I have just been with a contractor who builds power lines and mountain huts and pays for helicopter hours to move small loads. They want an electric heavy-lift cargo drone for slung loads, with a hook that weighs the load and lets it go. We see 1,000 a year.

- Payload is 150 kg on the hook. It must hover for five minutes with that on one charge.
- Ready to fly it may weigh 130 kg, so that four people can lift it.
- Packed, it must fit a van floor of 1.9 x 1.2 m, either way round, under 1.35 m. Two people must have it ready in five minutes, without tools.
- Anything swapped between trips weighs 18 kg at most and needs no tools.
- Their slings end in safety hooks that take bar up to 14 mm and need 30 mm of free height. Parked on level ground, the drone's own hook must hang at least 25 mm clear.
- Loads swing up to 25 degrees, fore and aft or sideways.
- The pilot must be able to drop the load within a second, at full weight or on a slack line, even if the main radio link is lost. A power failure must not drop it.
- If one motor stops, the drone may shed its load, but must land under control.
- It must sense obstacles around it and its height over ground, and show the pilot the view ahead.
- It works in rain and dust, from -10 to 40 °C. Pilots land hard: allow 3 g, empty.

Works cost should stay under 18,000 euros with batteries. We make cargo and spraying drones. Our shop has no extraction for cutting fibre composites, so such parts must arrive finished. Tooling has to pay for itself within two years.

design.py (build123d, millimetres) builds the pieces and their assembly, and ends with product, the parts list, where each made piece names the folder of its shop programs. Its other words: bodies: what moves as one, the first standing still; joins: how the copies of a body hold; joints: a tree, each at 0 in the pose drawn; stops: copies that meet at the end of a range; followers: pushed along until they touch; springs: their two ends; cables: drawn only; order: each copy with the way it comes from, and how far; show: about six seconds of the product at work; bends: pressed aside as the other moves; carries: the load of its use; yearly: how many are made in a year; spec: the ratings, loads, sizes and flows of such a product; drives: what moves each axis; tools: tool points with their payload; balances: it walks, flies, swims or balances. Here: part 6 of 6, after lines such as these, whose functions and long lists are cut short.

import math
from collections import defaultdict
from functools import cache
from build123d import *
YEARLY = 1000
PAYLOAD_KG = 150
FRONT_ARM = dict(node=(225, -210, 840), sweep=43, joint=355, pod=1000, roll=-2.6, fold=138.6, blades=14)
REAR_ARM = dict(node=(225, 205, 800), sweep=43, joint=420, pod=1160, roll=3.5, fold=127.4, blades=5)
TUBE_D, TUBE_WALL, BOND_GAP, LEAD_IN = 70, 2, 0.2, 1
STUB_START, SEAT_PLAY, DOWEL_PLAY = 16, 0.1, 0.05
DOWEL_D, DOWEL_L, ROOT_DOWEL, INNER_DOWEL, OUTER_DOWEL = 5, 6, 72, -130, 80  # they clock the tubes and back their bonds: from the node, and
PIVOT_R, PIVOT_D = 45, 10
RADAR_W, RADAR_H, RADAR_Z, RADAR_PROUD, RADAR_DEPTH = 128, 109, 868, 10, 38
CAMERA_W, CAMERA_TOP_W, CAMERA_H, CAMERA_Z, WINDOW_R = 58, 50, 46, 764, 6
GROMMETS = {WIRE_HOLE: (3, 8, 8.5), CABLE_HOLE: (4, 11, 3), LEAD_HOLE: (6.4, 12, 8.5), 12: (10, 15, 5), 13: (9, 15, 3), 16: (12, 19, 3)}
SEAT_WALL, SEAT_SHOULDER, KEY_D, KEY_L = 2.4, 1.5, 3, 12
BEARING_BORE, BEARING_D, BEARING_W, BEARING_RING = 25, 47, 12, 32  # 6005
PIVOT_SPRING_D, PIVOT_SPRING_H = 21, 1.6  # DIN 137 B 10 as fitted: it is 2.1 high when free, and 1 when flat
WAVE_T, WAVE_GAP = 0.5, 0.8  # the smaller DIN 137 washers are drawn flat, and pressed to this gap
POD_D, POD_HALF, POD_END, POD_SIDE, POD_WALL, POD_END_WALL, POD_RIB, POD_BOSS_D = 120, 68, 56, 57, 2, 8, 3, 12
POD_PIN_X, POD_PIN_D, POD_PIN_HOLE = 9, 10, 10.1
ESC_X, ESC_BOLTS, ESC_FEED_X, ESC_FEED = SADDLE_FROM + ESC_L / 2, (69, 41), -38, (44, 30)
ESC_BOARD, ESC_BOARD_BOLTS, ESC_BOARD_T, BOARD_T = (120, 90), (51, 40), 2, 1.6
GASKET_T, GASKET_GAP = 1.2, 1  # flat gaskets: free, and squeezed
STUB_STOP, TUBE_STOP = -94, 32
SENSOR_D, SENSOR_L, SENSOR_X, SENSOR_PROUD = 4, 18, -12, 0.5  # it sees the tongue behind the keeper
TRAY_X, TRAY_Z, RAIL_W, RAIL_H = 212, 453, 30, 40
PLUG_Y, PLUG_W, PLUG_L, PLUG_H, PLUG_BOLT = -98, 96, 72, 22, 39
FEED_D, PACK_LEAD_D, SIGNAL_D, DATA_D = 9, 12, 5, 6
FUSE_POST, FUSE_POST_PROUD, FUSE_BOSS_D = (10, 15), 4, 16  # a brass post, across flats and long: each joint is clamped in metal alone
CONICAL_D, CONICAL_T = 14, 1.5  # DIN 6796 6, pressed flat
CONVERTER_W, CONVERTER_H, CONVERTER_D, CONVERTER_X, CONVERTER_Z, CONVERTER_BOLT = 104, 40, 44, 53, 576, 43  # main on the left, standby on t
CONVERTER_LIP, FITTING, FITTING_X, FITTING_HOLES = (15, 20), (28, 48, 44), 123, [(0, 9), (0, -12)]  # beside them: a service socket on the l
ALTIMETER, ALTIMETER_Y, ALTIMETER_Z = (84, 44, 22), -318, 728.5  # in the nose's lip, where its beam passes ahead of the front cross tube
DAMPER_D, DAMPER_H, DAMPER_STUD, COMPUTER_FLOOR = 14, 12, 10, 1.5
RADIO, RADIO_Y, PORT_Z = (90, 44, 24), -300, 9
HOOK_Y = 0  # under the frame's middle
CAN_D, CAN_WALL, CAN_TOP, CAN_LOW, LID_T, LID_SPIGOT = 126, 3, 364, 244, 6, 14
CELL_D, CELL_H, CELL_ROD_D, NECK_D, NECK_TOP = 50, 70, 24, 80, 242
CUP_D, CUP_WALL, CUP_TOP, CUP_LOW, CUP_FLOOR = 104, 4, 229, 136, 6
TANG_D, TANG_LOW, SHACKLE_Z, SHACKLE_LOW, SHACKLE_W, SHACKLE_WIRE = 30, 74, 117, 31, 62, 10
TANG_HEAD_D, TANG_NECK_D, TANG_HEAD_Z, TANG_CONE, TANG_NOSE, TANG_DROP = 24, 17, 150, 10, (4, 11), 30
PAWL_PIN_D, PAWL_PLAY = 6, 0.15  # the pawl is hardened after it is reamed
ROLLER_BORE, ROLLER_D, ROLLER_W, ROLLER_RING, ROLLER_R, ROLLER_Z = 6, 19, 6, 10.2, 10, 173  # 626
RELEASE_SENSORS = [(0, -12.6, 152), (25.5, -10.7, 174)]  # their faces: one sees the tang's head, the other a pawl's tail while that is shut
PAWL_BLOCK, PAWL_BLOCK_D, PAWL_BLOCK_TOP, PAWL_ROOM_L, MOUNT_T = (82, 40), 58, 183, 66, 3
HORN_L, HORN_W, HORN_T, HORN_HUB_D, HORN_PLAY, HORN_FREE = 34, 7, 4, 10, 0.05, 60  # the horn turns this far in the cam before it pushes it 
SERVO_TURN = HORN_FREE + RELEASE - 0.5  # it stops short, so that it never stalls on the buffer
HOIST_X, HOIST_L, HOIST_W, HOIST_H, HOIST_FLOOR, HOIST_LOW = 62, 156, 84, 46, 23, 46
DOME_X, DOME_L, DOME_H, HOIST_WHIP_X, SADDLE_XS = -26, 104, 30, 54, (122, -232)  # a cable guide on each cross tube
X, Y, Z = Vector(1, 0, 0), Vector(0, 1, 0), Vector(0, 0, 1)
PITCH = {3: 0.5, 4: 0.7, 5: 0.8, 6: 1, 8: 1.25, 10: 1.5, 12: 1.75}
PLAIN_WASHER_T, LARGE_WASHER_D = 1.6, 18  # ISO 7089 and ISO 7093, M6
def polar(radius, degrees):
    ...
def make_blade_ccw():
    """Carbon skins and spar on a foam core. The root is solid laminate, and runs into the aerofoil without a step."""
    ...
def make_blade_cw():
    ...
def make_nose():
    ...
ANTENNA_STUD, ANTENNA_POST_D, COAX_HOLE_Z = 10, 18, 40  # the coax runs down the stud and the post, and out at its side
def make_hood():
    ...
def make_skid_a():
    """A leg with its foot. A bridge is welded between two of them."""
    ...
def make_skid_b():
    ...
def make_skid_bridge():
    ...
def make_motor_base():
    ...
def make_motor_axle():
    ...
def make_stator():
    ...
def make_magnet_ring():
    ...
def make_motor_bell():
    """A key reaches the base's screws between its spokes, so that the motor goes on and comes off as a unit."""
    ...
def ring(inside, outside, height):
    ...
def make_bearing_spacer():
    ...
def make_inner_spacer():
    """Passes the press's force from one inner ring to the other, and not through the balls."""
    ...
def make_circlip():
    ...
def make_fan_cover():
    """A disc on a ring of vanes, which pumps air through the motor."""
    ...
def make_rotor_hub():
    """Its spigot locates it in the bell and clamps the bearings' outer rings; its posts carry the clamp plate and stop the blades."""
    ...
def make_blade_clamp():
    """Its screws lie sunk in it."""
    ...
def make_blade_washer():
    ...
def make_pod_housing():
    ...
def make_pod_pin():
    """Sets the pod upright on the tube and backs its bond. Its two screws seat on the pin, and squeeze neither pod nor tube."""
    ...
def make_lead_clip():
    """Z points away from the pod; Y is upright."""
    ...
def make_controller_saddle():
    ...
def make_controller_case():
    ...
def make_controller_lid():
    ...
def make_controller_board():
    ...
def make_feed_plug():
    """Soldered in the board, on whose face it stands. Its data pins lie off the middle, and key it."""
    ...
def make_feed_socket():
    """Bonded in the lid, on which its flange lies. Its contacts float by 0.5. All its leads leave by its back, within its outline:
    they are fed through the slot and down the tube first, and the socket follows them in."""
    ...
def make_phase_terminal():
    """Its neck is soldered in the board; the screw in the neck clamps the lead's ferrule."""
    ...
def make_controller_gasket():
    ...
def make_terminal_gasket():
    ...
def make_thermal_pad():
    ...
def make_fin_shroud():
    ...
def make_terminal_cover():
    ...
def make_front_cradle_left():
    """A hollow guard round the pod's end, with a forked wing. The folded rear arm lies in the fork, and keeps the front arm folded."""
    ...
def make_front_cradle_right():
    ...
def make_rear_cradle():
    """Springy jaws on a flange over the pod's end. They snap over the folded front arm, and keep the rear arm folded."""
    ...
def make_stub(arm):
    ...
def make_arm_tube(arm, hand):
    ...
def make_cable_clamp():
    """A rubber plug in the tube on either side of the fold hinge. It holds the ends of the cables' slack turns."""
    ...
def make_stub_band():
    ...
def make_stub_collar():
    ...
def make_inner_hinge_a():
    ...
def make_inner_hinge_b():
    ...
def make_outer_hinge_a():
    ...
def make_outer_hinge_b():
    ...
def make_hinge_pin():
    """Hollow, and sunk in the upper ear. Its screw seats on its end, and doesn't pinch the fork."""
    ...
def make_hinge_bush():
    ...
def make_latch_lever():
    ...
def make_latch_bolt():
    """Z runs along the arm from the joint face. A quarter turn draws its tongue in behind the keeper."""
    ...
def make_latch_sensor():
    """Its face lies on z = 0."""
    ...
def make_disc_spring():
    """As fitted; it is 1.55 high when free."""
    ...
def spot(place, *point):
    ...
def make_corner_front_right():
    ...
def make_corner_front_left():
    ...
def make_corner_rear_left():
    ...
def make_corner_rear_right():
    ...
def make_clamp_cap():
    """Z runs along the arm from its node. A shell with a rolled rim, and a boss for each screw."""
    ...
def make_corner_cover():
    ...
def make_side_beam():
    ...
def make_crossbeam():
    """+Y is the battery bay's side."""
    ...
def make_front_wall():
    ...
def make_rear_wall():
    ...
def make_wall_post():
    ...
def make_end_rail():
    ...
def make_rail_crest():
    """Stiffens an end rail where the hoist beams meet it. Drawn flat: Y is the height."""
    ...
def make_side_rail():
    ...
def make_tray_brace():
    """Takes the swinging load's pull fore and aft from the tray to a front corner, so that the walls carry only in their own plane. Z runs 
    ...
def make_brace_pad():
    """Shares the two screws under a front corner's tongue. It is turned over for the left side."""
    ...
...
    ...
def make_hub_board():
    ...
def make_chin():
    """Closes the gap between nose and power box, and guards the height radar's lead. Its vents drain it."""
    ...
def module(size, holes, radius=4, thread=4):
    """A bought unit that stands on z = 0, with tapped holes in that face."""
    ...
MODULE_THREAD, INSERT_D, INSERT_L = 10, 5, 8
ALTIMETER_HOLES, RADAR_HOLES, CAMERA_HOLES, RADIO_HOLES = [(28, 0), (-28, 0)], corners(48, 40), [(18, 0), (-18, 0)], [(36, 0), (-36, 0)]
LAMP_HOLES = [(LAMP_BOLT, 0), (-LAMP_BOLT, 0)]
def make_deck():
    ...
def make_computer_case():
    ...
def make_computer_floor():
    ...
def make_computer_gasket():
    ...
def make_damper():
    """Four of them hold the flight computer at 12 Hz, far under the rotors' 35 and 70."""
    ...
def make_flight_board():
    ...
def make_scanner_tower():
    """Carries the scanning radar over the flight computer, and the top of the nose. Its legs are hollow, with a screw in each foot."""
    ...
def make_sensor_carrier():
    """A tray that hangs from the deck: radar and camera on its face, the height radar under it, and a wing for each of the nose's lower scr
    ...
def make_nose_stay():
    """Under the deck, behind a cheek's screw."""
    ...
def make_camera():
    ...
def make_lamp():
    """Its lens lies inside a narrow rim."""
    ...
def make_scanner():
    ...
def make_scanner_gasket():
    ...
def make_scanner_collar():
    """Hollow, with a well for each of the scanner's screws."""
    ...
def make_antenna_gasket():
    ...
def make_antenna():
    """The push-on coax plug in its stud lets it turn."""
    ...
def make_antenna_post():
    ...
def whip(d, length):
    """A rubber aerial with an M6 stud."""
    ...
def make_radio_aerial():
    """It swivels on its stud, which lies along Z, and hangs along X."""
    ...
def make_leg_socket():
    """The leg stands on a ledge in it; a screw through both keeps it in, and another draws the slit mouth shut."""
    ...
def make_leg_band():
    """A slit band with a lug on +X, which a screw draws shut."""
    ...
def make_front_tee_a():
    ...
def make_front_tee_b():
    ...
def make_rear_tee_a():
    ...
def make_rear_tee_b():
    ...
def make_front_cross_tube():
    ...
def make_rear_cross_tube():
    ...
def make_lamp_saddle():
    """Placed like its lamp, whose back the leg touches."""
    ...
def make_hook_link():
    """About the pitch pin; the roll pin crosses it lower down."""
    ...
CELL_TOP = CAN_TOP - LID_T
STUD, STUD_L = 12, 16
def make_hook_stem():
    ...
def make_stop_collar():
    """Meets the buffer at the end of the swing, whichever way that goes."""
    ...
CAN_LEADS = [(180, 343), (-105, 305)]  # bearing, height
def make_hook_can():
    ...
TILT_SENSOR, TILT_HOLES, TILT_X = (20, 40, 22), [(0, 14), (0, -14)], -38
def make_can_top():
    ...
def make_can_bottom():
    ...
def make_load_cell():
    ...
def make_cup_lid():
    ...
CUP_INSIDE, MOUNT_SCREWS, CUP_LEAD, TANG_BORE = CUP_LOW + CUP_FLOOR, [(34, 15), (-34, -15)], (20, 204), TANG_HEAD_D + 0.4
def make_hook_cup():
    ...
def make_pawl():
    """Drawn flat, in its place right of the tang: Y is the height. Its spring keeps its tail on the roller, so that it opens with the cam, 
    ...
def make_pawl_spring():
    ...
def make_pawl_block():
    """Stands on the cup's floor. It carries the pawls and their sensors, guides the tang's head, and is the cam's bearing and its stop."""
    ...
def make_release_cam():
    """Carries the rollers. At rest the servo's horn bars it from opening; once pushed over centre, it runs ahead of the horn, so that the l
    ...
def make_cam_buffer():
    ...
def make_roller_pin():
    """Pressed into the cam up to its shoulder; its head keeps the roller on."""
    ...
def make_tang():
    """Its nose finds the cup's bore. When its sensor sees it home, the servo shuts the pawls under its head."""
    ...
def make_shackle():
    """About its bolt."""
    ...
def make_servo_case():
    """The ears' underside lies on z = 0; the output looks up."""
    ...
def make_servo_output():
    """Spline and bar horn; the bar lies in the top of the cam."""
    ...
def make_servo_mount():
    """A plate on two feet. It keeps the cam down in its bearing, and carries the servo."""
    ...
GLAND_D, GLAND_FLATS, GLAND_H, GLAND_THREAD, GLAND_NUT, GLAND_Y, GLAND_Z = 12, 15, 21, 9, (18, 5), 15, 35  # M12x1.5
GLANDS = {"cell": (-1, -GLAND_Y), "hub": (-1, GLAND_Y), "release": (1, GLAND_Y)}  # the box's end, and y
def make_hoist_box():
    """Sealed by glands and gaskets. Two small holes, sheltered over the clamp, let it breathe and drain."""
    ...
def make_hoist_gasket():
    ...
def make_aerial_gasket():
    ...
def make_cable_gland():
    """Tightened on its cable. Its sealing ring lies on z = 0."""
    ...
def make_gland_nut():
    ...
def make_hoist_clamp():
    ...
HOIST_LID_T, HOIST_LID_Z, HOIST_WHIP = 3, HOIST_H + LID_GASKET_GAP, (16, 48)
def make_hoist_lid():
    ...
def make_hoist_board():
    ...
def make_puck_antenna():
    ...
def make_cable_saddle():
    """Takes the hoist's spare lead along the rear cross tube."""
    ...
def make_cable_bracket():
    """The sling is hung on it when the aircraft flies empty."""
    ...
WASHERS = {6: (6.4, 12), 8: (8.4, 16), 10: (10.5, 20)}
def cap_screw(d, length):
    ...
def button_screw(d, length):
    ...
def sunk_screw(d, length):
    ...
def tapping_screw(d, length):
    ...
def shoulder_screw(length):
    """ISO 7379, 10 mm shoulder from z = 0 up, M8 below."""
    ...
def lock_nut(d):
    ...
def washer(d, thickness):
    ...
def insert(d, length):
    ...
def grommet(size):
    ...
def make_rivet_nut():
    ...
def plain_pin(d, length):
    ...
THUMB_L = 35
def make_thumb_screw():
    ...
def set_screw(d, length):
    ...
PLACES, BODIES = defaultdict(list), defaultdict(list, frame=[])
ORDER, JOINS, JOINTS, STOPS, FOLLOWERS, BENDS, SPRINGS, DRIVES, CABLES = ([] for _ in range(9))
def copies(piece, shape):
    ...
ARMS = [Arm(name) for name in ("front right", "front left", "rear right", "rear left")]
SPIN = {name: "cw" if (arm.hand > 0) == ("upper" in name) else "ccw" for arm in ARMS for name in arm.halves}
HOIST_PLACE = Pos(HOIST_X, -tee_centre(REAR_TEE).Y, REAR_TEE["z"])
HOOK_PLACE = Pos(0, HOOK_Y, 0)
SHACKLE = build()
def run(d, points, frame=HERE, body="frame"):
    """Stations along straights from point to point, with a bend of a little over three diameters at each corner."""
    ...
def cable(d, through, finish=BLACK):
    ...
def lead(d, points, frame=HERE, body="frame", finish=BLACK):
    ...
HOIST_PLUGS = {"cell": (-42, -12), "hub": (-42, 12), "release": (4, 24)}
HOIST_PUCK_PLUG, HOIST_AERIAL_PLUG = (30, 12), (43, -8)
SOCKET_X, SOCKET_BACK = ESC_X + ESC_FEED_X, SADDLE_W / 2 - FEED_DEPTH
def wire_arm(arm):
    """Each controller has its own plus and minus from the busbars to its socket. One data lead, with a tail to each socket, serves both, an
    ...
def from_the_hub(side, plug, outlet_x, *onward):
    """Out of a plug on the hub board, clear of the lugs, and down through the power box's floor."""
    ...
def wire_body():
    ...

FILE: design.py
def wire_hook():
    beyond = HOIST_L / 2 + GLAND_H + 18

    def under_the_tray(side):
        out, (x, y) = OUTLET_XS[1] + 2, FLOOR_LEAD
        return from_the_hub(side, "hoist", out, (out, OUTLET_Y, 614), (out + 22, y - 4, 614), (x, y, 590), (x, y, TRAY_Z + 16))

    def by_the_hook(*points):
        return [spot(HOOK_PLACE, *point) for point in points]

    def into_box(name, *before):
        """Straight through its gland, to its plug."""
        (end, y), plug = GLANDS[name], HOIST_PLUGS[name]
        inside = [(end * beyond, y, GLAND_Z), (end * (HOIST_L / 2 - 14), y, GLAND_Z), (*plug, GLAND_Z + 4)]
        return [spot(HOIST_PLACE, *point) for point in (*before, *inside)]

    lead(SIGNAL_D, [*under_the_tray(1), (120, 140, TRAY_Z + 16), (116, 150, 410), *into_box("hub", (-20, -60, 125), (-beyond, GLAND_Y, 90))])
    cable(SIGNAL_D, run(SIGNAL_D, under_the_tray(-1) + by_the_hook((-140, 0, TRAY_Z + 16), (-140, 0, 415), (-112, 0, 392)))
          + run(SIGNAL_D, [(-96, 0, 372), (-90, 0, CAN_LEADS[0][1]), (TILT_X - TILT_SENSOR[0] / 2, 0, CAN_LEADS[0][1])], HOOK_PLACE, "hook"))
    top = HOIST_FLOOR + 4 + BOARD_T
    lead(2.5, [(*HOIST_PUCK_PLUG, top + 3), (*HOIST_PUCK_PLUG, HOIST_H - 3), (DOME_X, 0, HOIST_H - 3), (DOME_X, 0, HOIST_LID_Z + DOME_H + GASKET_GAP - 12)], HOIST_PLACE)
    lead(1.5, [(*HOIST_AERIAL_PLUG, top + 1), (HOIST_WHIP_X, 0, HOIST_LID_Z + HOIST_LID_T + GASKET_GAP - 14)], HOIST_PLACE)
    gland, z = Vector(*polar(1, CAN_LEADS[1][0])), CAN_LEADS[1][1]
    round_the_can = [gland * CELL_D / 2 + Z * z, gland * (CAN_D / 2 + 28) + Z * z, (52, -68, z - 10), (84, -10, z - 20), (84, 30, z - 26)]
    cable(SIGNAL_D, run(SIGNAL_D, round_the_can, HOOK_PLACE, "hook") + run(SIGNAL_D, into_box("cell", (20, -150, -50), (-beyond, -70, GLAND_Z))))
    gland, z = Vector(*polar(1, CUP_LEAD[0])), CUP_LEAD[1]
    under_the_box = [(20, -160, -120), (-50, -60, -66), (50, -56, -62), (beyond, -50, -20), (beyond, -30, GLAND_Z)]  # slack for the whole swing
    cable(SIGNAL_D, run(SIGNAL_D, [gland * 11 + Z * z, gland * (CUP_D / 2 + 26) + Z * z, (94, 60, z - 22)], HOOK_PLACE, "hook") + run(SIGNAL_D, into_box("release", *under_the_box)))
    for (x, y, low), clear in zip(RELEASE_SENSORS, (-41, -37)):  # spliced into the servo's lead
        lead(2.5, [(x, y - SENSOR_L, low), (x, clear, low), (x, clear, z), (34, -14, z), gland * 34 + Z * z], HOOK_PLACE, "hook")


for each in ARMS:
    wire_arm(each)
wire_body()
wire_hook()


# ---------------------------------------------------------------- list of pieces
AL, HARD_AL, SHEET_AL, EXTRUDED, STEEL = "aluminium 6061-T6", "aluminium 7075-T6", "aluminium 5052-H32", "aluminium 6063-T6", "stainless steel 303"
DIE_CAST, WAX_CAST = "aluminium A380", "aluminium A356"
BLACK_PAINT, BLACK_METAL, BLACK_PLASTIC, GREY_METAL, ORANGE = "#1b1b1d paint", "#1a1a1c anodised", "#1d1d1f plastic", "#a9abad anodised", "#f07a1e"
MADE = {name: (material, finish) for material, finish, names in (
    ("PA6-GF30", BLACK_PLASTIC, "Fan cover, Front tee a, Front tee b, Rear tee a, Rear tee b, Stub band, Stub collar"),
    ("ASA", "#d3d5d7 plastic", "Nose, Hood"),
    (DIE_CAST, "aluminium", "Motor base, Motor bell"),
    (AL, "aluminium", "Bearing spacer, Inner spacer, Antenna post"),
    (HARD_AL, "aluminium", "Pod pin"),
    (SHEET_AL, "aluminium", "Fin shroud"),
    (SHEET_AL, GREY_METAL, "Terminal cover"),
    (EXTRUDED, GREY_METAL, "Pod housing"),
    (HARD_AL, BLACK_METAL, "Rotor hub, Blade clamp, Hook stem, Stop collar, Hook cup, Cup lid, Pawl block"),
    (WAX_CAST, ORANGE + " paint", "Latch lever"),
    (WAX_CAST, BLACK_PAINT, "Inner hinge a, Inner hinge b, Outer hinge a, Outer hinge b, Clamp cap, Leg socket"),
    (WAX_CAST, BLACK_PAINT, "Corner front right, Corner front left, Corner rear right, Corner rear left"),
    (AL, BLACK_METAL, "Computer case"),
    (DIE_CAST, BLACK_PAINT, "Controller case, Heat sink"),
    (AL, BLACK_METAL, "Crossbeam, Side beam, Pack strap, Hook can, Can top, Can bottom"),
    (AL, BLACK_PAINT, "Hoist beam, Swing stop, Skid a, Skid b, Skid bridge, Front cross tube, Rear cross tube"),
    (EXTRUDED, BLACK_METAL, "Controller saddle"),
    (EXTRUDED, BLACK_PAINT, "End rail, Side rail, Wall post, Tray brace"),
    (SHEET_AL, BLACK_METAL, "Corner cover, Deck, Computer floor, Controller lid"),
    (SHEET_AL, BLACK_PAINT, "Front wall, Rear wall, Tray floor, Pack stop, Pack divider, Rail crest, Brace pad"),
    (STEEL, "stainless steel", "Motor axle, Hook link"),
    ("alloy steel 42CrMo4", "nickel-plated steel", "Hinge pin, Latch bolt"),
    ("stainless steel 420", "stainless steel", "Pawl, Tang, Roller pin, Release cam"),
    ("stainless steel 304", "stainless steel", "Pawl spring"),
    ("copper", "copper", "Busbar"),
    ("phosphor bronze", "bronze", "Blade washer"),
    ("silicone", "grey rubber", "Thermal pad, Busbar pad"),
    ("rubber EPDM", "black rubber", "Cable clamp, Scanner gasket, Antenna gasket, Controller gasket, Terminal gasket, Computer gasket, Aerial gasket, Swing buffer, Cam buffer"),
    ("foam", "black rubber", "Power box gasket, Hoist gasket, Pack cushion"),
    ("ASA", "#a9abad plastic", "Front cradle right, Front cradle left"),
    ("TPU", "black rubber", "Rear cradle"),
    ("ASA", BLACK_PLASTIC, "Chin, Hoist box, Hoist clamp, Hoist lid"),
    ("ASA", ORANGE + " plastic", "Scanner collar"),
    ("PC-ABS V0", BLACK_PLASTIC, "Power box, Power box lid"),
    ("PA6-GF30", BLACK_PLASTIC, "Lead clip, Leg band, Lamp saddle, Cable saddle, Cable bracket, Scanner tower, Sensor carrier, Nose stay, Servo mount"),
    ("FR4", "green plastic", "Controller board, Hub board, Flight board, Hoist board"),
) for name in names.split(", ")}


def unit(name, material, finish, grams, *threads, **more):
    return {"bought": name, "material": material, "finish": finish, "grams": grams, **({"threads": list(threads)} if threads else {}), **more}


def thread(male, d, start, end, x=0, y=0, pitch=None):
    return {"male": male, "d": d, "pitch": pitch or PITCH[d], "from": [x, y, start], "to": [x, y, end]}


def sockets(holes, d=4, depth=MODULE_THREAD):
    return [thread(False, d, 0, depth, x, y) for x, y in holes]


def carbon_tube(use, start, end, *features):
    """Carbon is ground and cut by the tube's maker, with diamond tools and extraction; the name is the order. features: what is cut, and where along the arm."""
    section, cuts = math.pi * (TUBE_D - TUBE_WALL) * TUBE_WALL, "; ".join(f"{what} at {x - start:g}" for what, x in features)
    return unit(f"roll-wrapped carbon tube {TUBE_D} x {TUBE_WALL} x {end - start}, finished to order as {use}: ground to h9, ends chamfered {LEAD_IN} x 45 deg; "
                f"through both walls in one set-up, from the inner end, within 0.1 and 0.2 deg: {cuts}", "carbon fibre", "#202022 plastic", round(section * (end - start) * 0.00155))


DOWEL_BORE = f"hole {DOWEL_D + DOWEL_PLAY:g} H9"


def stub_order(use, arm):
    return carbon_tube(use, STUB_START, arm["joint"] + STUB_STOP, (DOWEL_BORE, ROOT_DOWEL), (DOWEL_BORE + " parallel to it", arm["joint"] + INNER_DOWEL))


def arm_tube_order(use, arm, hand):
    turned = f"turned {abs(arm['roll']):g} deg {'clockwise' if hand * arm['roll'] > 0 else 'anticlockwise'} from it, seen from the inner end,"
    return carbon_tube(use, arm["joint"] + TUBE_STOP, arm["pod"] + POD_END - POD_END_WALL, (f"hole {POD_PIN_HOLE} H9", arm["pod"] + POD_PIN_X),
                       ("slot {} x {} parallel to it, its middle".format(*ESC_FEED), arm["pod"] + SOCKET_X), (f"{DOWEL_BORE} {turned}", arm["joint"] + OUTER_DOWEL))


MOTOR_KIT = "frameless outrunner motor 140 x 34, 36 slots, 32 poles, 46 rpm/V, 67.5 V 4650 W, windings for 150 C with thermistor"
SERVO = "sealed digital servo 7.4 V, 5.9 N m, 180 deg, with bar horn"
FEED_PAIR = "of a blind-mate connector, two 8 mm power contacts 100 V 200 A and four data contacts"
BOUGHT = {
    "Front stub": stub_order("front stub", FRONT_ARM),
    "Rear stub": stub_order("rear stub", REAR_ARM),
    **{f"{end.capitalize()} arm tube {side}": arm_tube_order(f"{side} {end} arm", arm, hand * way_round)
       for end, arm, way_round in (("front", FRONT_ARM, 1), ("rear", REAR_ARM, -1)) for side, hand in (("right", 1), ("left", -1))},
    **{f"Blade {spin}": unit(f"carbon folding propeller blade 62 inch, {spin}, balanced in pairs", "carbon fibre", "#333436 plastic", 260) for spin in ("ccw", "cw")},
    "Blade spring washer": unit("wave spring washer DIN 137 B 10, pressed from 2.1 to 1.6", "spring steel", "blackened spring steel", 2),
    "Feed plug": unit("board plug " + FEED_PAIR, "PA66 and gold-plated copper", BLACK_PLASTIC, 14),
    "Feed socket": unit("sealed cable socket, rear entry, " + FEED_PAIR, "PA66 and gold-plated copper", BLACK_PLASTIC, 22),
    "Phase terminal": unit("screw terminal for a board, 16 mm2, 200 A", "brass", "tin-plated brass", 8),
    "Tube dowel": {"bought": f"ISO2338 {DOWEL_D}x{DOWEL_L}"},
    "Latch sensor": unit("inductive proximity switch 4 x 18, range 1.5, 12 V", "stainless steel", "stainless steel", 1.5),
    "Large washer": unit("large washer ISO 7093-1 6, 6.4 x 18 x 1.6", "stainless steel 304", "stainless steel", 2.8),
    "Stator": unit(MOTOR_KIT, "electrical steel and copper", "copper", 1500),
    "Magnet ring": unit(MOTOR_KIT, "steel and NdFeB", "bright steel", 620),
    "Stator key": {"bought": "ISO2338 3x12"},
    "Bearing outer ring": {"bought": "BEARING 6005"},
    "Bearing inner ring": {"bought": "BEARING 6005"},
    "Circlip": unit("shaft circlip DIN 471 25 x 1.2, groove 23.9 x 1.3", "spring steel", "blackened spring steel", 1.8),
    "Hinge bush": unit("flanged composite bush 16 x 18 x 17, flange 24", "mild steel strip with sintered bronze and PTFE lining", "tin-plated steel", 8.4),
    "Disc spring": unit("disc spring DIN 2093 A 20, 20 x 10.2 x 1.1, pressed from 1.55 to 1.3, 1100 N", "spring steel 51CrV4", "phosphated, dark grey", 2),
    **{f"Shoulder screw 10x{length}": unit(f"shoulder screw 10 x {length}, M8, ISO 7379, 12.9", "alloy steel 12.9", "blackened steel",
                                           round(14 + 0.62 * length), thread(True, 8, -2.8, -13)) for length in (25, 40, 50)},
    **{f"Grommet {size}": unit(f"push-in grommet for a hole of {size}, bore {bore}", "rubber EPDM", "black rubber", round(size / 20, 1))
       for size, (bore, _, _) in GROMMETS.items()},
    "Cable gland": unit("cable gland M12 x 1.5, long thread, with sealing ring, cable 3.5 to 7 mm, IP68", "PA6", BLACK_PLASTIC, 4, thread(True, GLAND_D, 0, -GLAND_THREAD, pitch=1.5)),
    "Gland nut": unit("lock nut M12 x 1.5 for a cable gland", "PA6", BLACK_PLASTIC, 1, thread(False, GLAND_D, 0, GLAND_NUT[1], pitch=1.5)),
    "Rivet nut": unit("blind rivet nut M6, reduced head, sheet 0.5-3, steel", "zinc steel", "zinc steel", 3.4, thread(False, 6, -7.4, -13.9)),
    "Thumb screw": unit(f"knurled thumb screw M6 x {THUMB_L}, with collar, head 24 x 15", "stainless steel 303", "stainless steel", 33, thread(True, 6, 0, -THUMB_L)),
    "Battery pack": unit("plug-in lithium pack 18S 67.5 V 30 Ah, 450 A and 750 A for 10 s, with protection, thermistors, precharge, interlocked power switch and CAN",
                         "cells in a plastic case", BLACK_PLASTIC, 14600),
    "Pack socket": unit("finger-safe socket for plug-in pack, shrouded contacts, 100 V, 450 A and 750 A for 10 s, with data and interlock contacts", "PBT and plated copper", BLACK_PLASTIC,
                        260, *sockets([(s * PLUG_BOLT, -22) for s in (1, -1)], 5, 12)),
    "Cable lug": unit("tube cable lug 16 mm2, M6", "copper", "tin-plated copper", 8),
    "Pack lug": unit("angled compression lug DIN 46235, 50 mm2, M8", "copper", "tin-plated copper", 45),
    "Fuse": unit("bolt-down fuse 150 A 100 V, holes 30 apart", "copper and PA66", BLACK_PLASTIC, 6),
    "Fuse post": unit("hexagon standoff M6 x 15, female-female, 10 across flats, brass", "brass", "brass", 8.23,
                      *(thread(False, 6, end, FUSE_POST[1] / 2) for end in (0, FUSE_POST[1]))),
    "Conical washer": unit("conical spring washer DIN 6796 6, 6.4 x 14 x 1.5, pressed flat from 2", "spring steel", "zinc steel", 1.4),
    "Damper": unit("gel mount 14 x 12, M4 socket and stud", "silicone gel and brass", "grey rubber", 4, thread(False, 4, 0, 4.5), thread(True, 4, DAMPER_H, DAMPER_H + DAMPER_STUD)),
    "Converter": unit("sealed DC-DC converter, 36 to 90 V in, 12 V 12.5 A out, short-circuit proof", "aluminium case", BLACK_METAL,
                      280, *sockets([(s * CONVERTER_BOLT, 0) for s in (1, -1)], 5, 12)),
    "Service socket": unit("sealed round socket, 8 poles, in a surface box", "PA66 and nickel-plated brass", "#38383a plastic", 35, *sockets(FITTING_HOLES, 5)),
    "Sounder": unit("warning sounder 12 V 1 W, 105 dB, on its bracket", "plastic case", BLACK_PLASTIC, 35, *sockets(FITTING_HOLES, 5)),
    "Nose radar": unit("obstacle radar 79 GHz, 1 to 50 m, 12 V 4 W", "plastic case", BLACK_PLASTIC, 320, *sockets(RADAR_HOLES)),
    "Height radar": unit("height radar 24 GHz, beam 28 x 18 deg, 0.5 to 60 m, 12 V 2 W", "plastic case", BLACK_PLASTIC, 95, *sockets(ALTIMETER_HOLES)),
    "Camera": unit("pilot's camera 1080p, 12 V 3 W", "plastic case", BLACK_PLASTIC, 60, *sockets(CAMERA_HOLES)),
    "Scanner": unit("scanning radar 360 deg, 12 V 12 W", "plastic radome", "#9a9c9e plastic", 650),
    "Antenna": unit("RTK helix antenna, hollow M10 stud with coax socket", "plastic radome", "#8f9193 plastic", 70, thread(True, ANTENNA_STUD, 0, -16)),
    "Radio": unit("data and video radio 2.4 GHz, 12 V 8 W", "aluminium case", BLACK_METAL, 110, *sockets(RADIO_HOLES)),
    "Radio aerial": unit("rubber aerial 2.4 GHz with swivel elbow, M6 stud", "plastic", BLACK_PLASTIC, 14, thread(True, 6, 0, -14)),
    "Hoist aerial": unit("stub aerial 868 MHz, M6 stud", "plastic", BLACK_PLASTIC, 14, thread(True, 6, 0, -14)),
    "Puck antenna": unit("GNSS puck antenna, M6 stud", "plastic", BLACK_PLASTIC, 35, thread(True, 6, 0, -12)),
    "Lamp": unit("LED flood lamp 12 V 20 W", "aluminium case", "white plastic", 240, *sockets(LAMP_HOLES)),
    "Swing sensor": unit("inertial tilt sensor, 5 V 0.2 W", "plastic case", BLACK_PLASTIC, 15, *sockets(TILT_HOLES)),
    "Load cell": unit("tension load cell 5 kN, M12 socket and stud, 350 ohm bridge", "stainless steel", "stainless steel", 620,
                      thread(False, 12, CELL_TOP, CELL_TOP - STUD_L - 3), thread(True, 12, NECK_TOP, NECK_TOP - STUD_L)),
    "Servo case": unit(SERVO, "aluminium case", "black anodised", 76),
    "Servo output": unit(SERVO, "aluminium", "aluminium", 4),
    "Pawl pin": {"bought": f"ISO2338 {PAWL_PIN_D}x{PAWL_BLOCK[1]}"},
    "Roller outer ring": {"bought": "BEARING 626"},
    "Roller inner ring": {"bought": "BEARING 626"},
    "Shackle": unit("long dee shackle 10 mm, wide jaw, 600 kg", "stainless steel 316", "stainless steel", 190),
}
STANDARDS = {"Cap screw": "ISO4762", "Button screw": "ISO7380", "Sunk screw": "ISO10642", "Tapping screw": "TAPPING", "Set screw": "ISO4026", "Lock nut": "ISO7040",
             "Insert": "INSERT", "Washer": "ISO7089", "Wave washer": "DIN137"}
BRIGHT = ("Cap screw M3x10", "Cap screw M4x35", "Cap screw M6x30", "Button screw M6x10")  # on the controllers, the arms' root clamps and their hinges


def piece_entry(name):
    if name in MADE:
        return {"folder": name.lower().replace(" ", "_"), "material": MADE[name][0], "finish": MADE[name][1]}
    kind, _, size = name.rpartition(" ")
    return BOUGHT.get(name) or {"bought": f"{STANDARDS[kind]} {size}", **({"finish": "zinc steel"} if name in BRIGHT else {})}


def rotors_at(turns):
    return {name + " rotor": 360 * turns * (1 if spin == "ccw" else -1) for name, spin in SPIN.items()}


if __name__ == "__main__":
    assembly = Compound(children=[
        *copies("Blade ccw", make_blade_ccw()),  # Blade ccw
        *copies("Blade cw", make_blade_cw()),  # Blade cw
        *copies("Fan cover", make_fan_cover()),  # Fan cover
        *copies("Front tee a", make_front_tee_a()),  # Front tee a
        *copies("Front tee b", make_front_tee_b()),  # Front tee b
        *copies("Rear tee a", make_rear_tee_a()),  # Rear tee a
        *copies("Rear tee b", make_rear_tee_b()),  # Rear tee b
        *copies("Nose", make_nose()),  # Nose
        *copies("Hood", make_hood()),  # Hood
        *copies("Motor base", make_motor_base()),  # Motor base
        *copies("Motor bell", make_motor_bell()),  # Motor bell
        *copies("Bearing spacer", make_bearing_spacer()),  # Bearing spacer
        *copies("Inner spacer", make_inner_spacer()),  # Inner spacer
        *copies("Antenna post", make_antenna_post()),  # Antenna post
        *copies("Pod pin", make_pod_pin()),  # Pod pin
        *copies("Fin shroud", make_fin_shroud()),  # Fin shroud
        *copies("Pod housing", make_pod_housing()),  # Pod housing
        *copies("Rotor hub", make_rotor_hub()),  # Rotor hub
        *copies("Blade clamp", make_blade_clamp()),  # Blade clamp
        *copies("Outer hinge b", make_outer_hinge_b()),  # Outer hinge b
        *copies("Outer hinge a", make_outer_hinge_a()),  # Outer hinge a
        *copies("Inner hinge b", make_inner_hinge_b()),  # Inner hinge b
        *copies("Inner hinge a", make_inner_hinge_a()),  # Inner hinge a
        *copies("Hook stem", make_hook_stem()),  # Hook stem
        *copies("Stop collar", make_stop_collar()),  # Stop collar
        *copies("Hook cup", make_hook_cup()),  # Hook cup
        *copies("Cup lid", make_cup_lid()),  # Cup lid
        *copies("Pawl block", make_pawl_block()),  # Pawl block
        *copies("Release cam", make_release_cam()),  # Release cam
        *copies("Latch lever", make_latch_lever()),  # Latch lever
        *copies("Corner front right", make_corner_front_right()),  # Corner front right
        *copies("Corner front left", make_corner_front_left()),  # Corner front left
        *copies("Corner rear right", make_corner_rear_right()),  # Corner rear right
        *copies("Corner rear left", make_corner_rear_left()),  # Corner rear left
        *copies("Clamp cap", make_clamp_cap()),  # Clamp cap
        *copies("Stub band", make_stub_band()),  # Stub band
        *copies("Stub collar", make_stub_collar()),  # Stub collar
        *copies("Controller case", make_controller_case()),  # Controller case
        *copies("Computer case", make_computer_case()),  # Computer case
        *copies("Heat sink", make_heat_sink()),  # Heat sink
        *copies("Crossbeam", make_crossbeam()),  # Crossbeam
        *copies("Side beam", make_side_beam()),  # Side beam
        *copies("Hook can", make_hook_can()),  # Hook can
        *copies("Can top", make_can_top()),  # Can top
        *copies("Can bottom", make_can_bottom()),  # Can bottom
        *copies("Hoist beam", make_hoist_beam()),  # Hoist beam
        *copies("Swing stop", make_swing_stop()),  # Swing stop
        *copies("Skid a", make_skid_a()),  # Skid a
        *copies("Skid b", make_skid_b()),  # Skid b
        *copies("Skid bridge", make_skid_bridge()),  # Skid bridge
        *copies("Leg socket", make_leg_socket()),  # Leg socket
        *copies("Leg band", make_leg_band()),  # Leg band
        *copies("Front cross tube", make_front_cross_tube()),  # Front cross tube
        *copies("Rear cross tube", make_rear_cross_tube()),  # Rear cross tube
        *copies("Controller saddle", make_controller_saddle()),  # Controller saddle
        *copies("End rail", make_end_rail()),  # End rail
        *copies("Rail crest", make_rail_crest()),  # Rail crest
        *copies("Side rail", make_side_rail()),  # Side rail
        *copies("Wall post", make_wall_post()),  # Wall post

        *copies("Tray brace", make_tray_brace()),  # Tray brace
        *copies("Brace pad", make_brace_pad()),  # Brace pad
        *copies("Corner cover", make_corner_cover()),  # Corner cover
        *copies("Deck", make_deck()),  # Deck
        *copies("Computer floor", make_computer_floor()),  # Computer floor
        *copies("Pack strap", make_pack_strap()),  # Pack strap
        *copies("Controller lid", make_controller_lid()),  # Controller lid
        *copies("Terminal cover", make_terminal_cover()),  # Terminal cover
        *copies("Front wall", make_front_wall()),  # Front wall
        *copies("Rear wall", make_rear_wall()),  # Rear wall
        *copies("Tray floor", make_tray_floor()),  # Tray floor
        *copies("Pack stop", make_pack_stop()),  # Pack stop
        *copies("Motor axle", make_motor_axle()),  # Motor axle
        *copies("Hook link", make_hook_link()),  # Hook link
        *copies("Hinge pin", make_hinge_pin()),  # Hinge pin
        *copies("Latch bolt", make_latch_bolt()),  # Latch bolt
        *copies("Pawl", make_pawl()),  # Pawl
        *copies("Pawl spring", make_pawl_spring()),  # Pawl spring
        *copies("Tang", make_tang()),  # Tang
        *copies("Roller pin", make_roller_pin()),  # Roller pin
        *copies("Busbar", make_busbar()),  # Busbar
        *copies("Blade washer", make_blade_washer()),  # Blade washer
        *copies("Thermal pad", make_thermal_pad()),  # Thermal pad
        *copies("Busbar pad", make_busbar_pad()),  # Busbar pad
        *copies("Cable clamp", make_cable_clamp()),  # Cable clamp
        *copies("Scanner gasket", make_scanner_gasket()),  # Scanner gasket
        *copies("Antenna gasket", make_antenna_gasket()),  # Antenna gasket
        *copies("Aerial gasket", make_aerial_gasket()),  # Aerial gasket
        *copies("Controller gasket", make_controller_gasket()),  # Controller gasket
        *copies("Terminal gasket", make_terminal_gasket()),  # Terminal gasket
        *copies("Computer gasket", make_computer_gasket()),  # Computer gasket
        *copies("Power box gasket", make_power_box_gasket()),  # Power box gasket
        *copies("Hoist gasket", make_hoist_gasket()),  # Hoist gasket
        *copies("Swing buffer", make_swing_buffer()),  # Swing buffer
        *copies("Cam buffer", make_cam_buffer()),  # Cam buffer
        *copies("Pack cushion", make_pack_cushion()),  # Pack cushion
        *copies("Front cradle right", make_front_cradle_right()),  # Front cradle right
        *copies("Front cradle left", make_front_cradle_left()),  # Front cradle left
        *copies("Rear cradle", make_rear_cradle()),  # Rear cradle
        *copies("Chin", make_chin()),  # Chin
        *copies("Scanner tower", make_scanner_tower()),  # Scanner tower
        *copies("Scanner collar", make_scanner_collar()),  # Scanner collar
        *copies("Lead clip", make_lead_clip()),  # Lead clip
        *copies("Lamp saddle", make_lamp_saddle()),  # Lamp saddle
        *copies("Cable saddle", make_cable_saddle()),  # Cable saddle
        *copies("Cable bracket", make_cable_bracket()),  # Cable bracket
        *copies("Pack divider", make_pack_divider()),  # Pack divider
        *copies("Power box", make_power_box()),  # Power box
        *copies("Power box lid", make_power_box_lid()),  # Power box lid
        *copies("Sensor carrier", make_sensor_carrier()),  # Sensor carrier
        *copies("Nose stay", make_nose_stay()),  # Nose stay
        *copies("Servo mount", make_servo_mount()),  # Servo mount
        *copies("Hoist box", make_hoist_box()),  # Hoist box
        *copies("Hoist clamp", make_hoist_clamp()),  # Hoist clamp
        *copies("Hoist lid", make_hoist_lid()),  # Hoist lid
        *copies("Controller board", make_controller_board()),  # Controller board
        *copies("Hub board", make_hub_board()),  # Hub board
        *copies("Flight board", make_flight_board()),  # Flight board
        *copies("Hoist board", make_hoist_board()),  # Hoist board
        *copies("Front stub", make_stub(FRONT_ARM)),  # Front stub
        *copies("Rear stub", make_stub(REAR_ARM)),  # Rear stub
        *copies("Front arm tube right", make_arm_tube(FRONT_ARM, 1)),  # Front arm tube right
        *copies("Front arm tube left", make_arm_tube(FRONT_ARM, -1)),  # Front arm tube left
        *copies("Rear arm tube right", make_arm_tube(REAR_ARM, -1)),  # Rear arm tube right
        *copies("Rear arm tube left", make_arm_tube(REAR_ARM, 1)),  # Rear arm tube left
        *copies("Tube dowel", plain_pin(DOWEL_D, DOWEL_L)),  # Tube dowel
        *copies("Stator", make_stator()),  # Stator
        *copies("Magnet ring", make_magnet_ring()),  # Magnet ring
        *copies("Stator key", plain_pin(KEY_D, KEY_L)),  # Stator key
        *copies("Bearing outer ring", ring(BEARING_RING + 0.6, BEARING_D, BEARING_W)),  # Bearing outer ring
        *copies("Bearing inner ring", ring(BEARING_BORE, BEARING_RING, BEARING_W)),  # Bearing inner ring
        *copies("Circlip", make_circlip()),  # Circlip
        *copies("Blade spring washer", ring(WASHERS[PIVOT_D][0], PIVOT_SPRING_D, PIVOT_SPRING_H)),  # Blade spring washer
        *copies("Feed plug", make_feed_plug()),  # Feed plug
        *copies("Feed socket", make_feed_socket()),  # Feed socket
        *copies("Phase terminal", make_phase_terminal()),  # Phase terminal
        *copies("Hinge bush", make_hinge_bush()),  # Hinge bush
        *copies("Disc spring", make_disc_spring()),  # Disc spring
        *copies("Latch sensor", make_latch_sensor()),  # Latch sensor
        *copies("Shoulder screw 10x40", shoulder_screw(40)),  # Shoulder screw 10x40
        *copies("Shoulder screw 10x50", shoulder_screw(50)),  # Shoulder screw 10x50
        *copies("Grommet 6", grommet(6)),  # Grommet 6
        *copies("Grommet 8", grommet(8)),  # Grommet 8
        *copies("Grommet 9", grommet(9)),  # Grommet 9
        *copies("Grommet 12", grommet(12)),  # Grommet 12
        *copies("Grommet 13", grommet(13)),  # Grommet 13
        *copies("Grommet 16", grommet(16)),  # Grommet 16
        *copies("Cable gland", make_cable_gland()),  # Cable gland
        *copies("Gland nut", make_gland_nut()),  # Gland nut
        *copies("Rivet nut", make_rivet_nut()),  # Rivet nut
        *copies("Thumb screw", make_thumb_screw()),  # Thumb screw
        *copies("Battery pack", make_battery_pack()),  # Battery pack
        *copies("Pack socket", make_pack_socket()),  # Pack socket
        *copies("Cable lug", make_cable_lug()),  # Cable lug
        *copies("Pack lug", make_pack_lug()),  # Pack lug
        *copies("Fuse", make_fuse()),  # Fuse
        *copies("Fuse post", make_fuse_post()),  # Fuse post
        *copies("Conical washer", ring(WASHERS[6][0], CONICAL_D, CONICAL_T)),  # Conical washer
        *copies("Damper", make_damper()),  # Damper
        *copies("Converter", make_converter()),  # Converter
        *copies("Sounder", make_sounder()),  # Sounder
        *copies("Service socket", make_service_socket()),  # Service socket
        *copies("Nose radar", module((RADAR_W, RADAR_H, RADAR_DEPTH), RADAR_HOLES, WINDOW_R)),  # Nose radar
        *copies("Height radar", module(ALTIMETER, ALTIMETER_HOLES, WINDOW_R)),  # Height radar
        *copies("Camera", make_camera()),  # Camera
        *copies("Scanner", make_scanner()),  # Scanner
        *copies("Antenna", make_antenna()),  # Antenna
        *copies("Radio", module(RADIO, RADIO_HOLES)),  # Radio
        *copies("Radio aerial", make_radio_aerial()),  # Radio aerial
        *copies("Hoist aerial", whip(*HOIST_WHIP)),  # Hoist aerial
        *copies("Puck antenna", make_puck_antenna()),  # Puck antenna
        *copies("Lamp", make_lamp()),  # Lamp
        *copies("Swing sensor", module(TILT_SENSOR, TILT_HOLES)),  # Swing sensor
        *copies("Load cell", make_load_cell()),  # Load cell
        *copies("Servo case", make_servo_case()),  # Servo case
        *copies("Servo output", make_servo_output()),  # Servo output
        *copies("Pawl pin", plain_pin(PAWL_PIN_D, PAWL_BLOCK[1])),  # Pawl pin
        *copies("Roller outer ring", ring(ROLLER_RING + 0.6, ROLLER_D, ROLLER_W)),  # Roller outer ring
        *copies("Roller inner ring", ring(ROLLER_BORE, ROLLER_RING, ROLLER_W)),  # Roller inner ring
        *copies("Shackle", make_shackle()),  # Shackle
        *copies("Button screw M3x6", button_screw(3, 6)),  # Button screw M3x6
        *copies("Button screw M4x6", button_screw(4, 6)),  # Button screw M4x6
        *copies("Button screw M4x10", button_screw(4, 10)),  # Button screw M4x10
        *copies("Button screw M4x12", button_screw(4, 12)),  # Button screw M4x12
        *copies("Button screw M6x10", button_screw(6, 10)),  # Button screw M6x10
        *copies("Button screw M6x12", button_screw(6, 12)),  # Button screw M6x12
        *copies("Cap screw M3x6", cap_screw(3, 6)),  # Cap screw M3x6
        *copies("Cap screw M3x8", cap_screw(3, 8)),  # Cap screw M3x8
        *copies("Cap screw M3x10", cap_screw(3, 10)),  # Cap screw M3x10
        *copies("Cap screw M3x20", cap_screw(3, 20)),  # Cap screw M3x20
        *copies("Cap screw M3x25", cap_screw(3, 25)),  # Cap screw M3x25
        *copies("Cap screw M4x12", cap_screw(4, 12)),  # Cap screw M4x12
        *copies("Cap screw M4x20", cap_screw(4, 20)),  # Cap screw M4x20
        *copies("Cap screw M4x35", cap_screw(4, 35)),  # Cap screw M4x35
        *copies("Cap screw M4x50", cap_screw(4, 50)),  # Cap screw M4x50
        *copies("Cap screw M5x12", cap_screw(5, 12)),  # Cap screw M5x12
        *copies("Cap screw M5x16", cap_screw(5, 16)),  # Cap screw M5x16
        *copies("Cap screw M5x55", cap_screw(5, 55)),  # Cap screw M5x55
        *copies("Cap screw M6x14", cap_screw(6, 14)),  # Cap screw M6x14
        *copies("Cap screw M6x16", cap_screw(6, 16)),  # Cap screw M6x16
        *copies("Cap screw M6x20", cap_screw(6, 20)),  # Cap screw M6x20
        *copies("Cap screw M6x30", cap_screw(6, 30)),  # Cap screw M6x30
        *copies("Cap screw M6x55", cap_screw(6, 55)),  # Cap screw M6x55
        *copies("Cap screw M8x12", cap_screw(8, 12)),  # Cap screw M8x12
        *copies("Cap screw M8x16", cap_screw(8, 16)),  # Cap screw M8x16
        *copies("Cap screw M10x80", cap_screw(10, 80)),  # Cap screw M10x80
        *copies("Set screw M8x6", set_screw(8, 6)),  # Set screw M8x6
        *copies("Insert M4x8", insert(4, 8)),  # Insert M4x8
        *copies("Lock nut M5", lock_nut(5)),  # Lock nut M5
        *copies("Lock nut M6", lock_nut(6)),  # Lock nut M6
        *copies("Lock nut M8", lock_nut(8)),  # Lock nut M8
        *copies("Lock nut M10", lock_nut(10)),  # Lock nut M10
        *copies("Tapping screw 2.9x9.5", tapping_screw(2.9, 9.5)),  # Tapping screw 2.9x9.5
        *copies("Tapping screw 4.2x13", tapping_screw(4.2, 13)),  # Tapping screw 4.2x13
        *copies("Tapping screw 4.2x16", tapping_screw(4.2, 16)),  # Tapping screw 4.2x16
        *copies("Tapping screw 4.2x32", tapping_screw(4.2, 32)),  # Tapping screw 4.2x32
        *copies("Washer M6", washer(6, PLAIN_WASHER_T)),  # Washer M6
        *copies("Shoulder screw 10x25", shoulder_screw(25)),  # Shoulder screw 10x25
        *copies("Sunk screw M8x55", sunk_screw(8, 55)),  # Sunk screw M8x55
        *copies("Large washer", ring(WASHERS[6][0], LARGE_WASHER_D, PLAIN_WASHER_T)),  # Large washer
        *copies("Wave washer M6", washer(6, WAVE_T)),  # Wave washer M6
        *copies("Wave washer M8", washer(8, WAVE_T)),  # Wave washer M8
    ])

product = {
    "name": "Heavy-lift cargo drone",
    "yearly": YEARLY,
    "pieces": {name: piece_entry(name) for name in PLACES},
    "bodies": dict(BODIES),
    "joins": JOINS,  # screws into metal and the load cell's two M12 threads are set with thread locker, which isn't listed
    "joints": JOINTS,
    "stops": STOPS,
    "followers": FOLLOWERS,
    "bends": BENDS,
    "springs": SPRINGS,
    # With the full load, 267 kg, they hover at 21.8 N m for the six minutes that the packs last; thermistors watch the windings, and the aircraft lands before they reach 150 C.
    # For ten seconds they lift 430 kg on full packs (69 V under load, 2600 rpm), and 380 kg on half-spent ones (62 V, 2440 rpm).
    "drives": DRIVES,
    "tools": [{"on": SHACKLE, "at": [0, HOOK_Y, SHACKLE_LOW + SHACKLE_WIRE], "payload_kg": PAYLOAD_KG}],
    "carries": [{"on": [SHACKLE], "newtons": round(PAYLOAD_KG * 9.81)}],
    "balances": True,
    # Supply: two 67.5 V packs in parallel, each switched and protected by its own electronics, through shrouded sockets and 50 mm2 leads to the busbars.
    #   Neither switches on until both close the interlock loop, so an empty socket is dead; once armed they stay on.
    #   They give 900 A, and 1500 A for ten seconds; the loaded hover takes 615 A, the peak 1360 A. Each reports charge, temperature and faults by its data lead.
    # Drives: each controller has its own pair of 16 mm2 leads from the busbars, with a 150 A fuse in its plus: 78 A rated, 77 A in the loaded hover, 180 A for seconds.
    #   Three 10 mm2 leads in the rotor's wash run to each stator: 106 A at rated torque, 105 A in the loaded hover, 183 A peak; they and the bridge bear 125 A for good.
    #   A fourth lead brings the windings' thermistor to the controller, which reports it on the drive bus.
    #   The controllers find the rotor from two phase currents and three phase voltages, and brake electrically.
    #   Each takes its throttle from the drive bus, or from a pulse wire of its own if that fails. The remote stop ends both.
    # 12 V main, 12.5 A: the left converter, with its own tap and fuse. Fused on the hub board for the flight computer, its sensors, the lamps, the height radar,
    #   the latch sensors and the hoist controller, 8.2 A in all; 5 V from there for the swing sensor. The service socket and the warning sounder hang on the hub board too.
    # 12 V standby, 12.5 A: the right converter, with its own tap and fuse. It feeds only the flight computer and the hoist controller, which take either rail through diodes.
    # Drive bus: CAN from the flight computer out and back through each arm's data lead in turn, with 120 ohm at both ends. That lead also carries two pulse wires and the latch sensor's.
    # Auxiliary bus: a second CAN for packs, height radar, swing sensor and hoist controller, so that a snagged hook cable doesn't stop the motors.
    # Flight computer: 3 W, on two leads, and 1000 uF behind its diodes that carry it for 15 ms while a fuse clears. It arms the motors only with all four latches shut.
    #   Nose radar, camera, scanner and radio have a feed apart from it, and a fuse and a cable each; two coax leads run to the RTK antennas.
    # Hoist controller: 7.4 V, 3 A for the release servo; 12 V for the sensors of tang and pawl, which must report the tang gone before the aircraft climbs away;
    #   3.3 V for the load cell, 5 V for its GNSS puck; its own aerial gives a second way to shed the load.
    "cables": CABLES,
    "order": ORDER,
    "show": [
        {"move": rotors_at(1), "seconds": 0.5, "steady": True},
        {"move": {**rotors_at(3), "hook link": 20, "hook": 12}, "seconds": 0.7, "steady": True},
        {"move": {**rotors_at(5), "hook link": -20, "hook": -12}, "seconds": 0.7, "steady": True},
        {"move": {**rotors_at(6), "hook link": 0, "hook": 0}, "seconds": 0.5, "steady": True},
        {"move": {**rotors_at(7), "release servo": HORN_FREE}, "seconds": 0.4, "steady": True},
        {"move": {**rotors_at(8), "release servo": SERVO_TURN}, "seconds": 0.4, "steady": True},
        {"move": {**rotors_at(9), "tang.slide": TANG_DROP}, "seconds": 0.4, "steady": True},
        {"move": {name: angle + rotors_at(9).get(name, 0) for arm in ARMS for name, angle in arm.folded.items()}, "seconds": 0.9},
        *({"move": {ARMS[k].body: ARMS[k].fold for k in which}, "seconds": 0.7} for which in ((0,), (1, 2), (3,))),
    ],
    "spec": {"grams": 108000, "volts": 67.5},
}
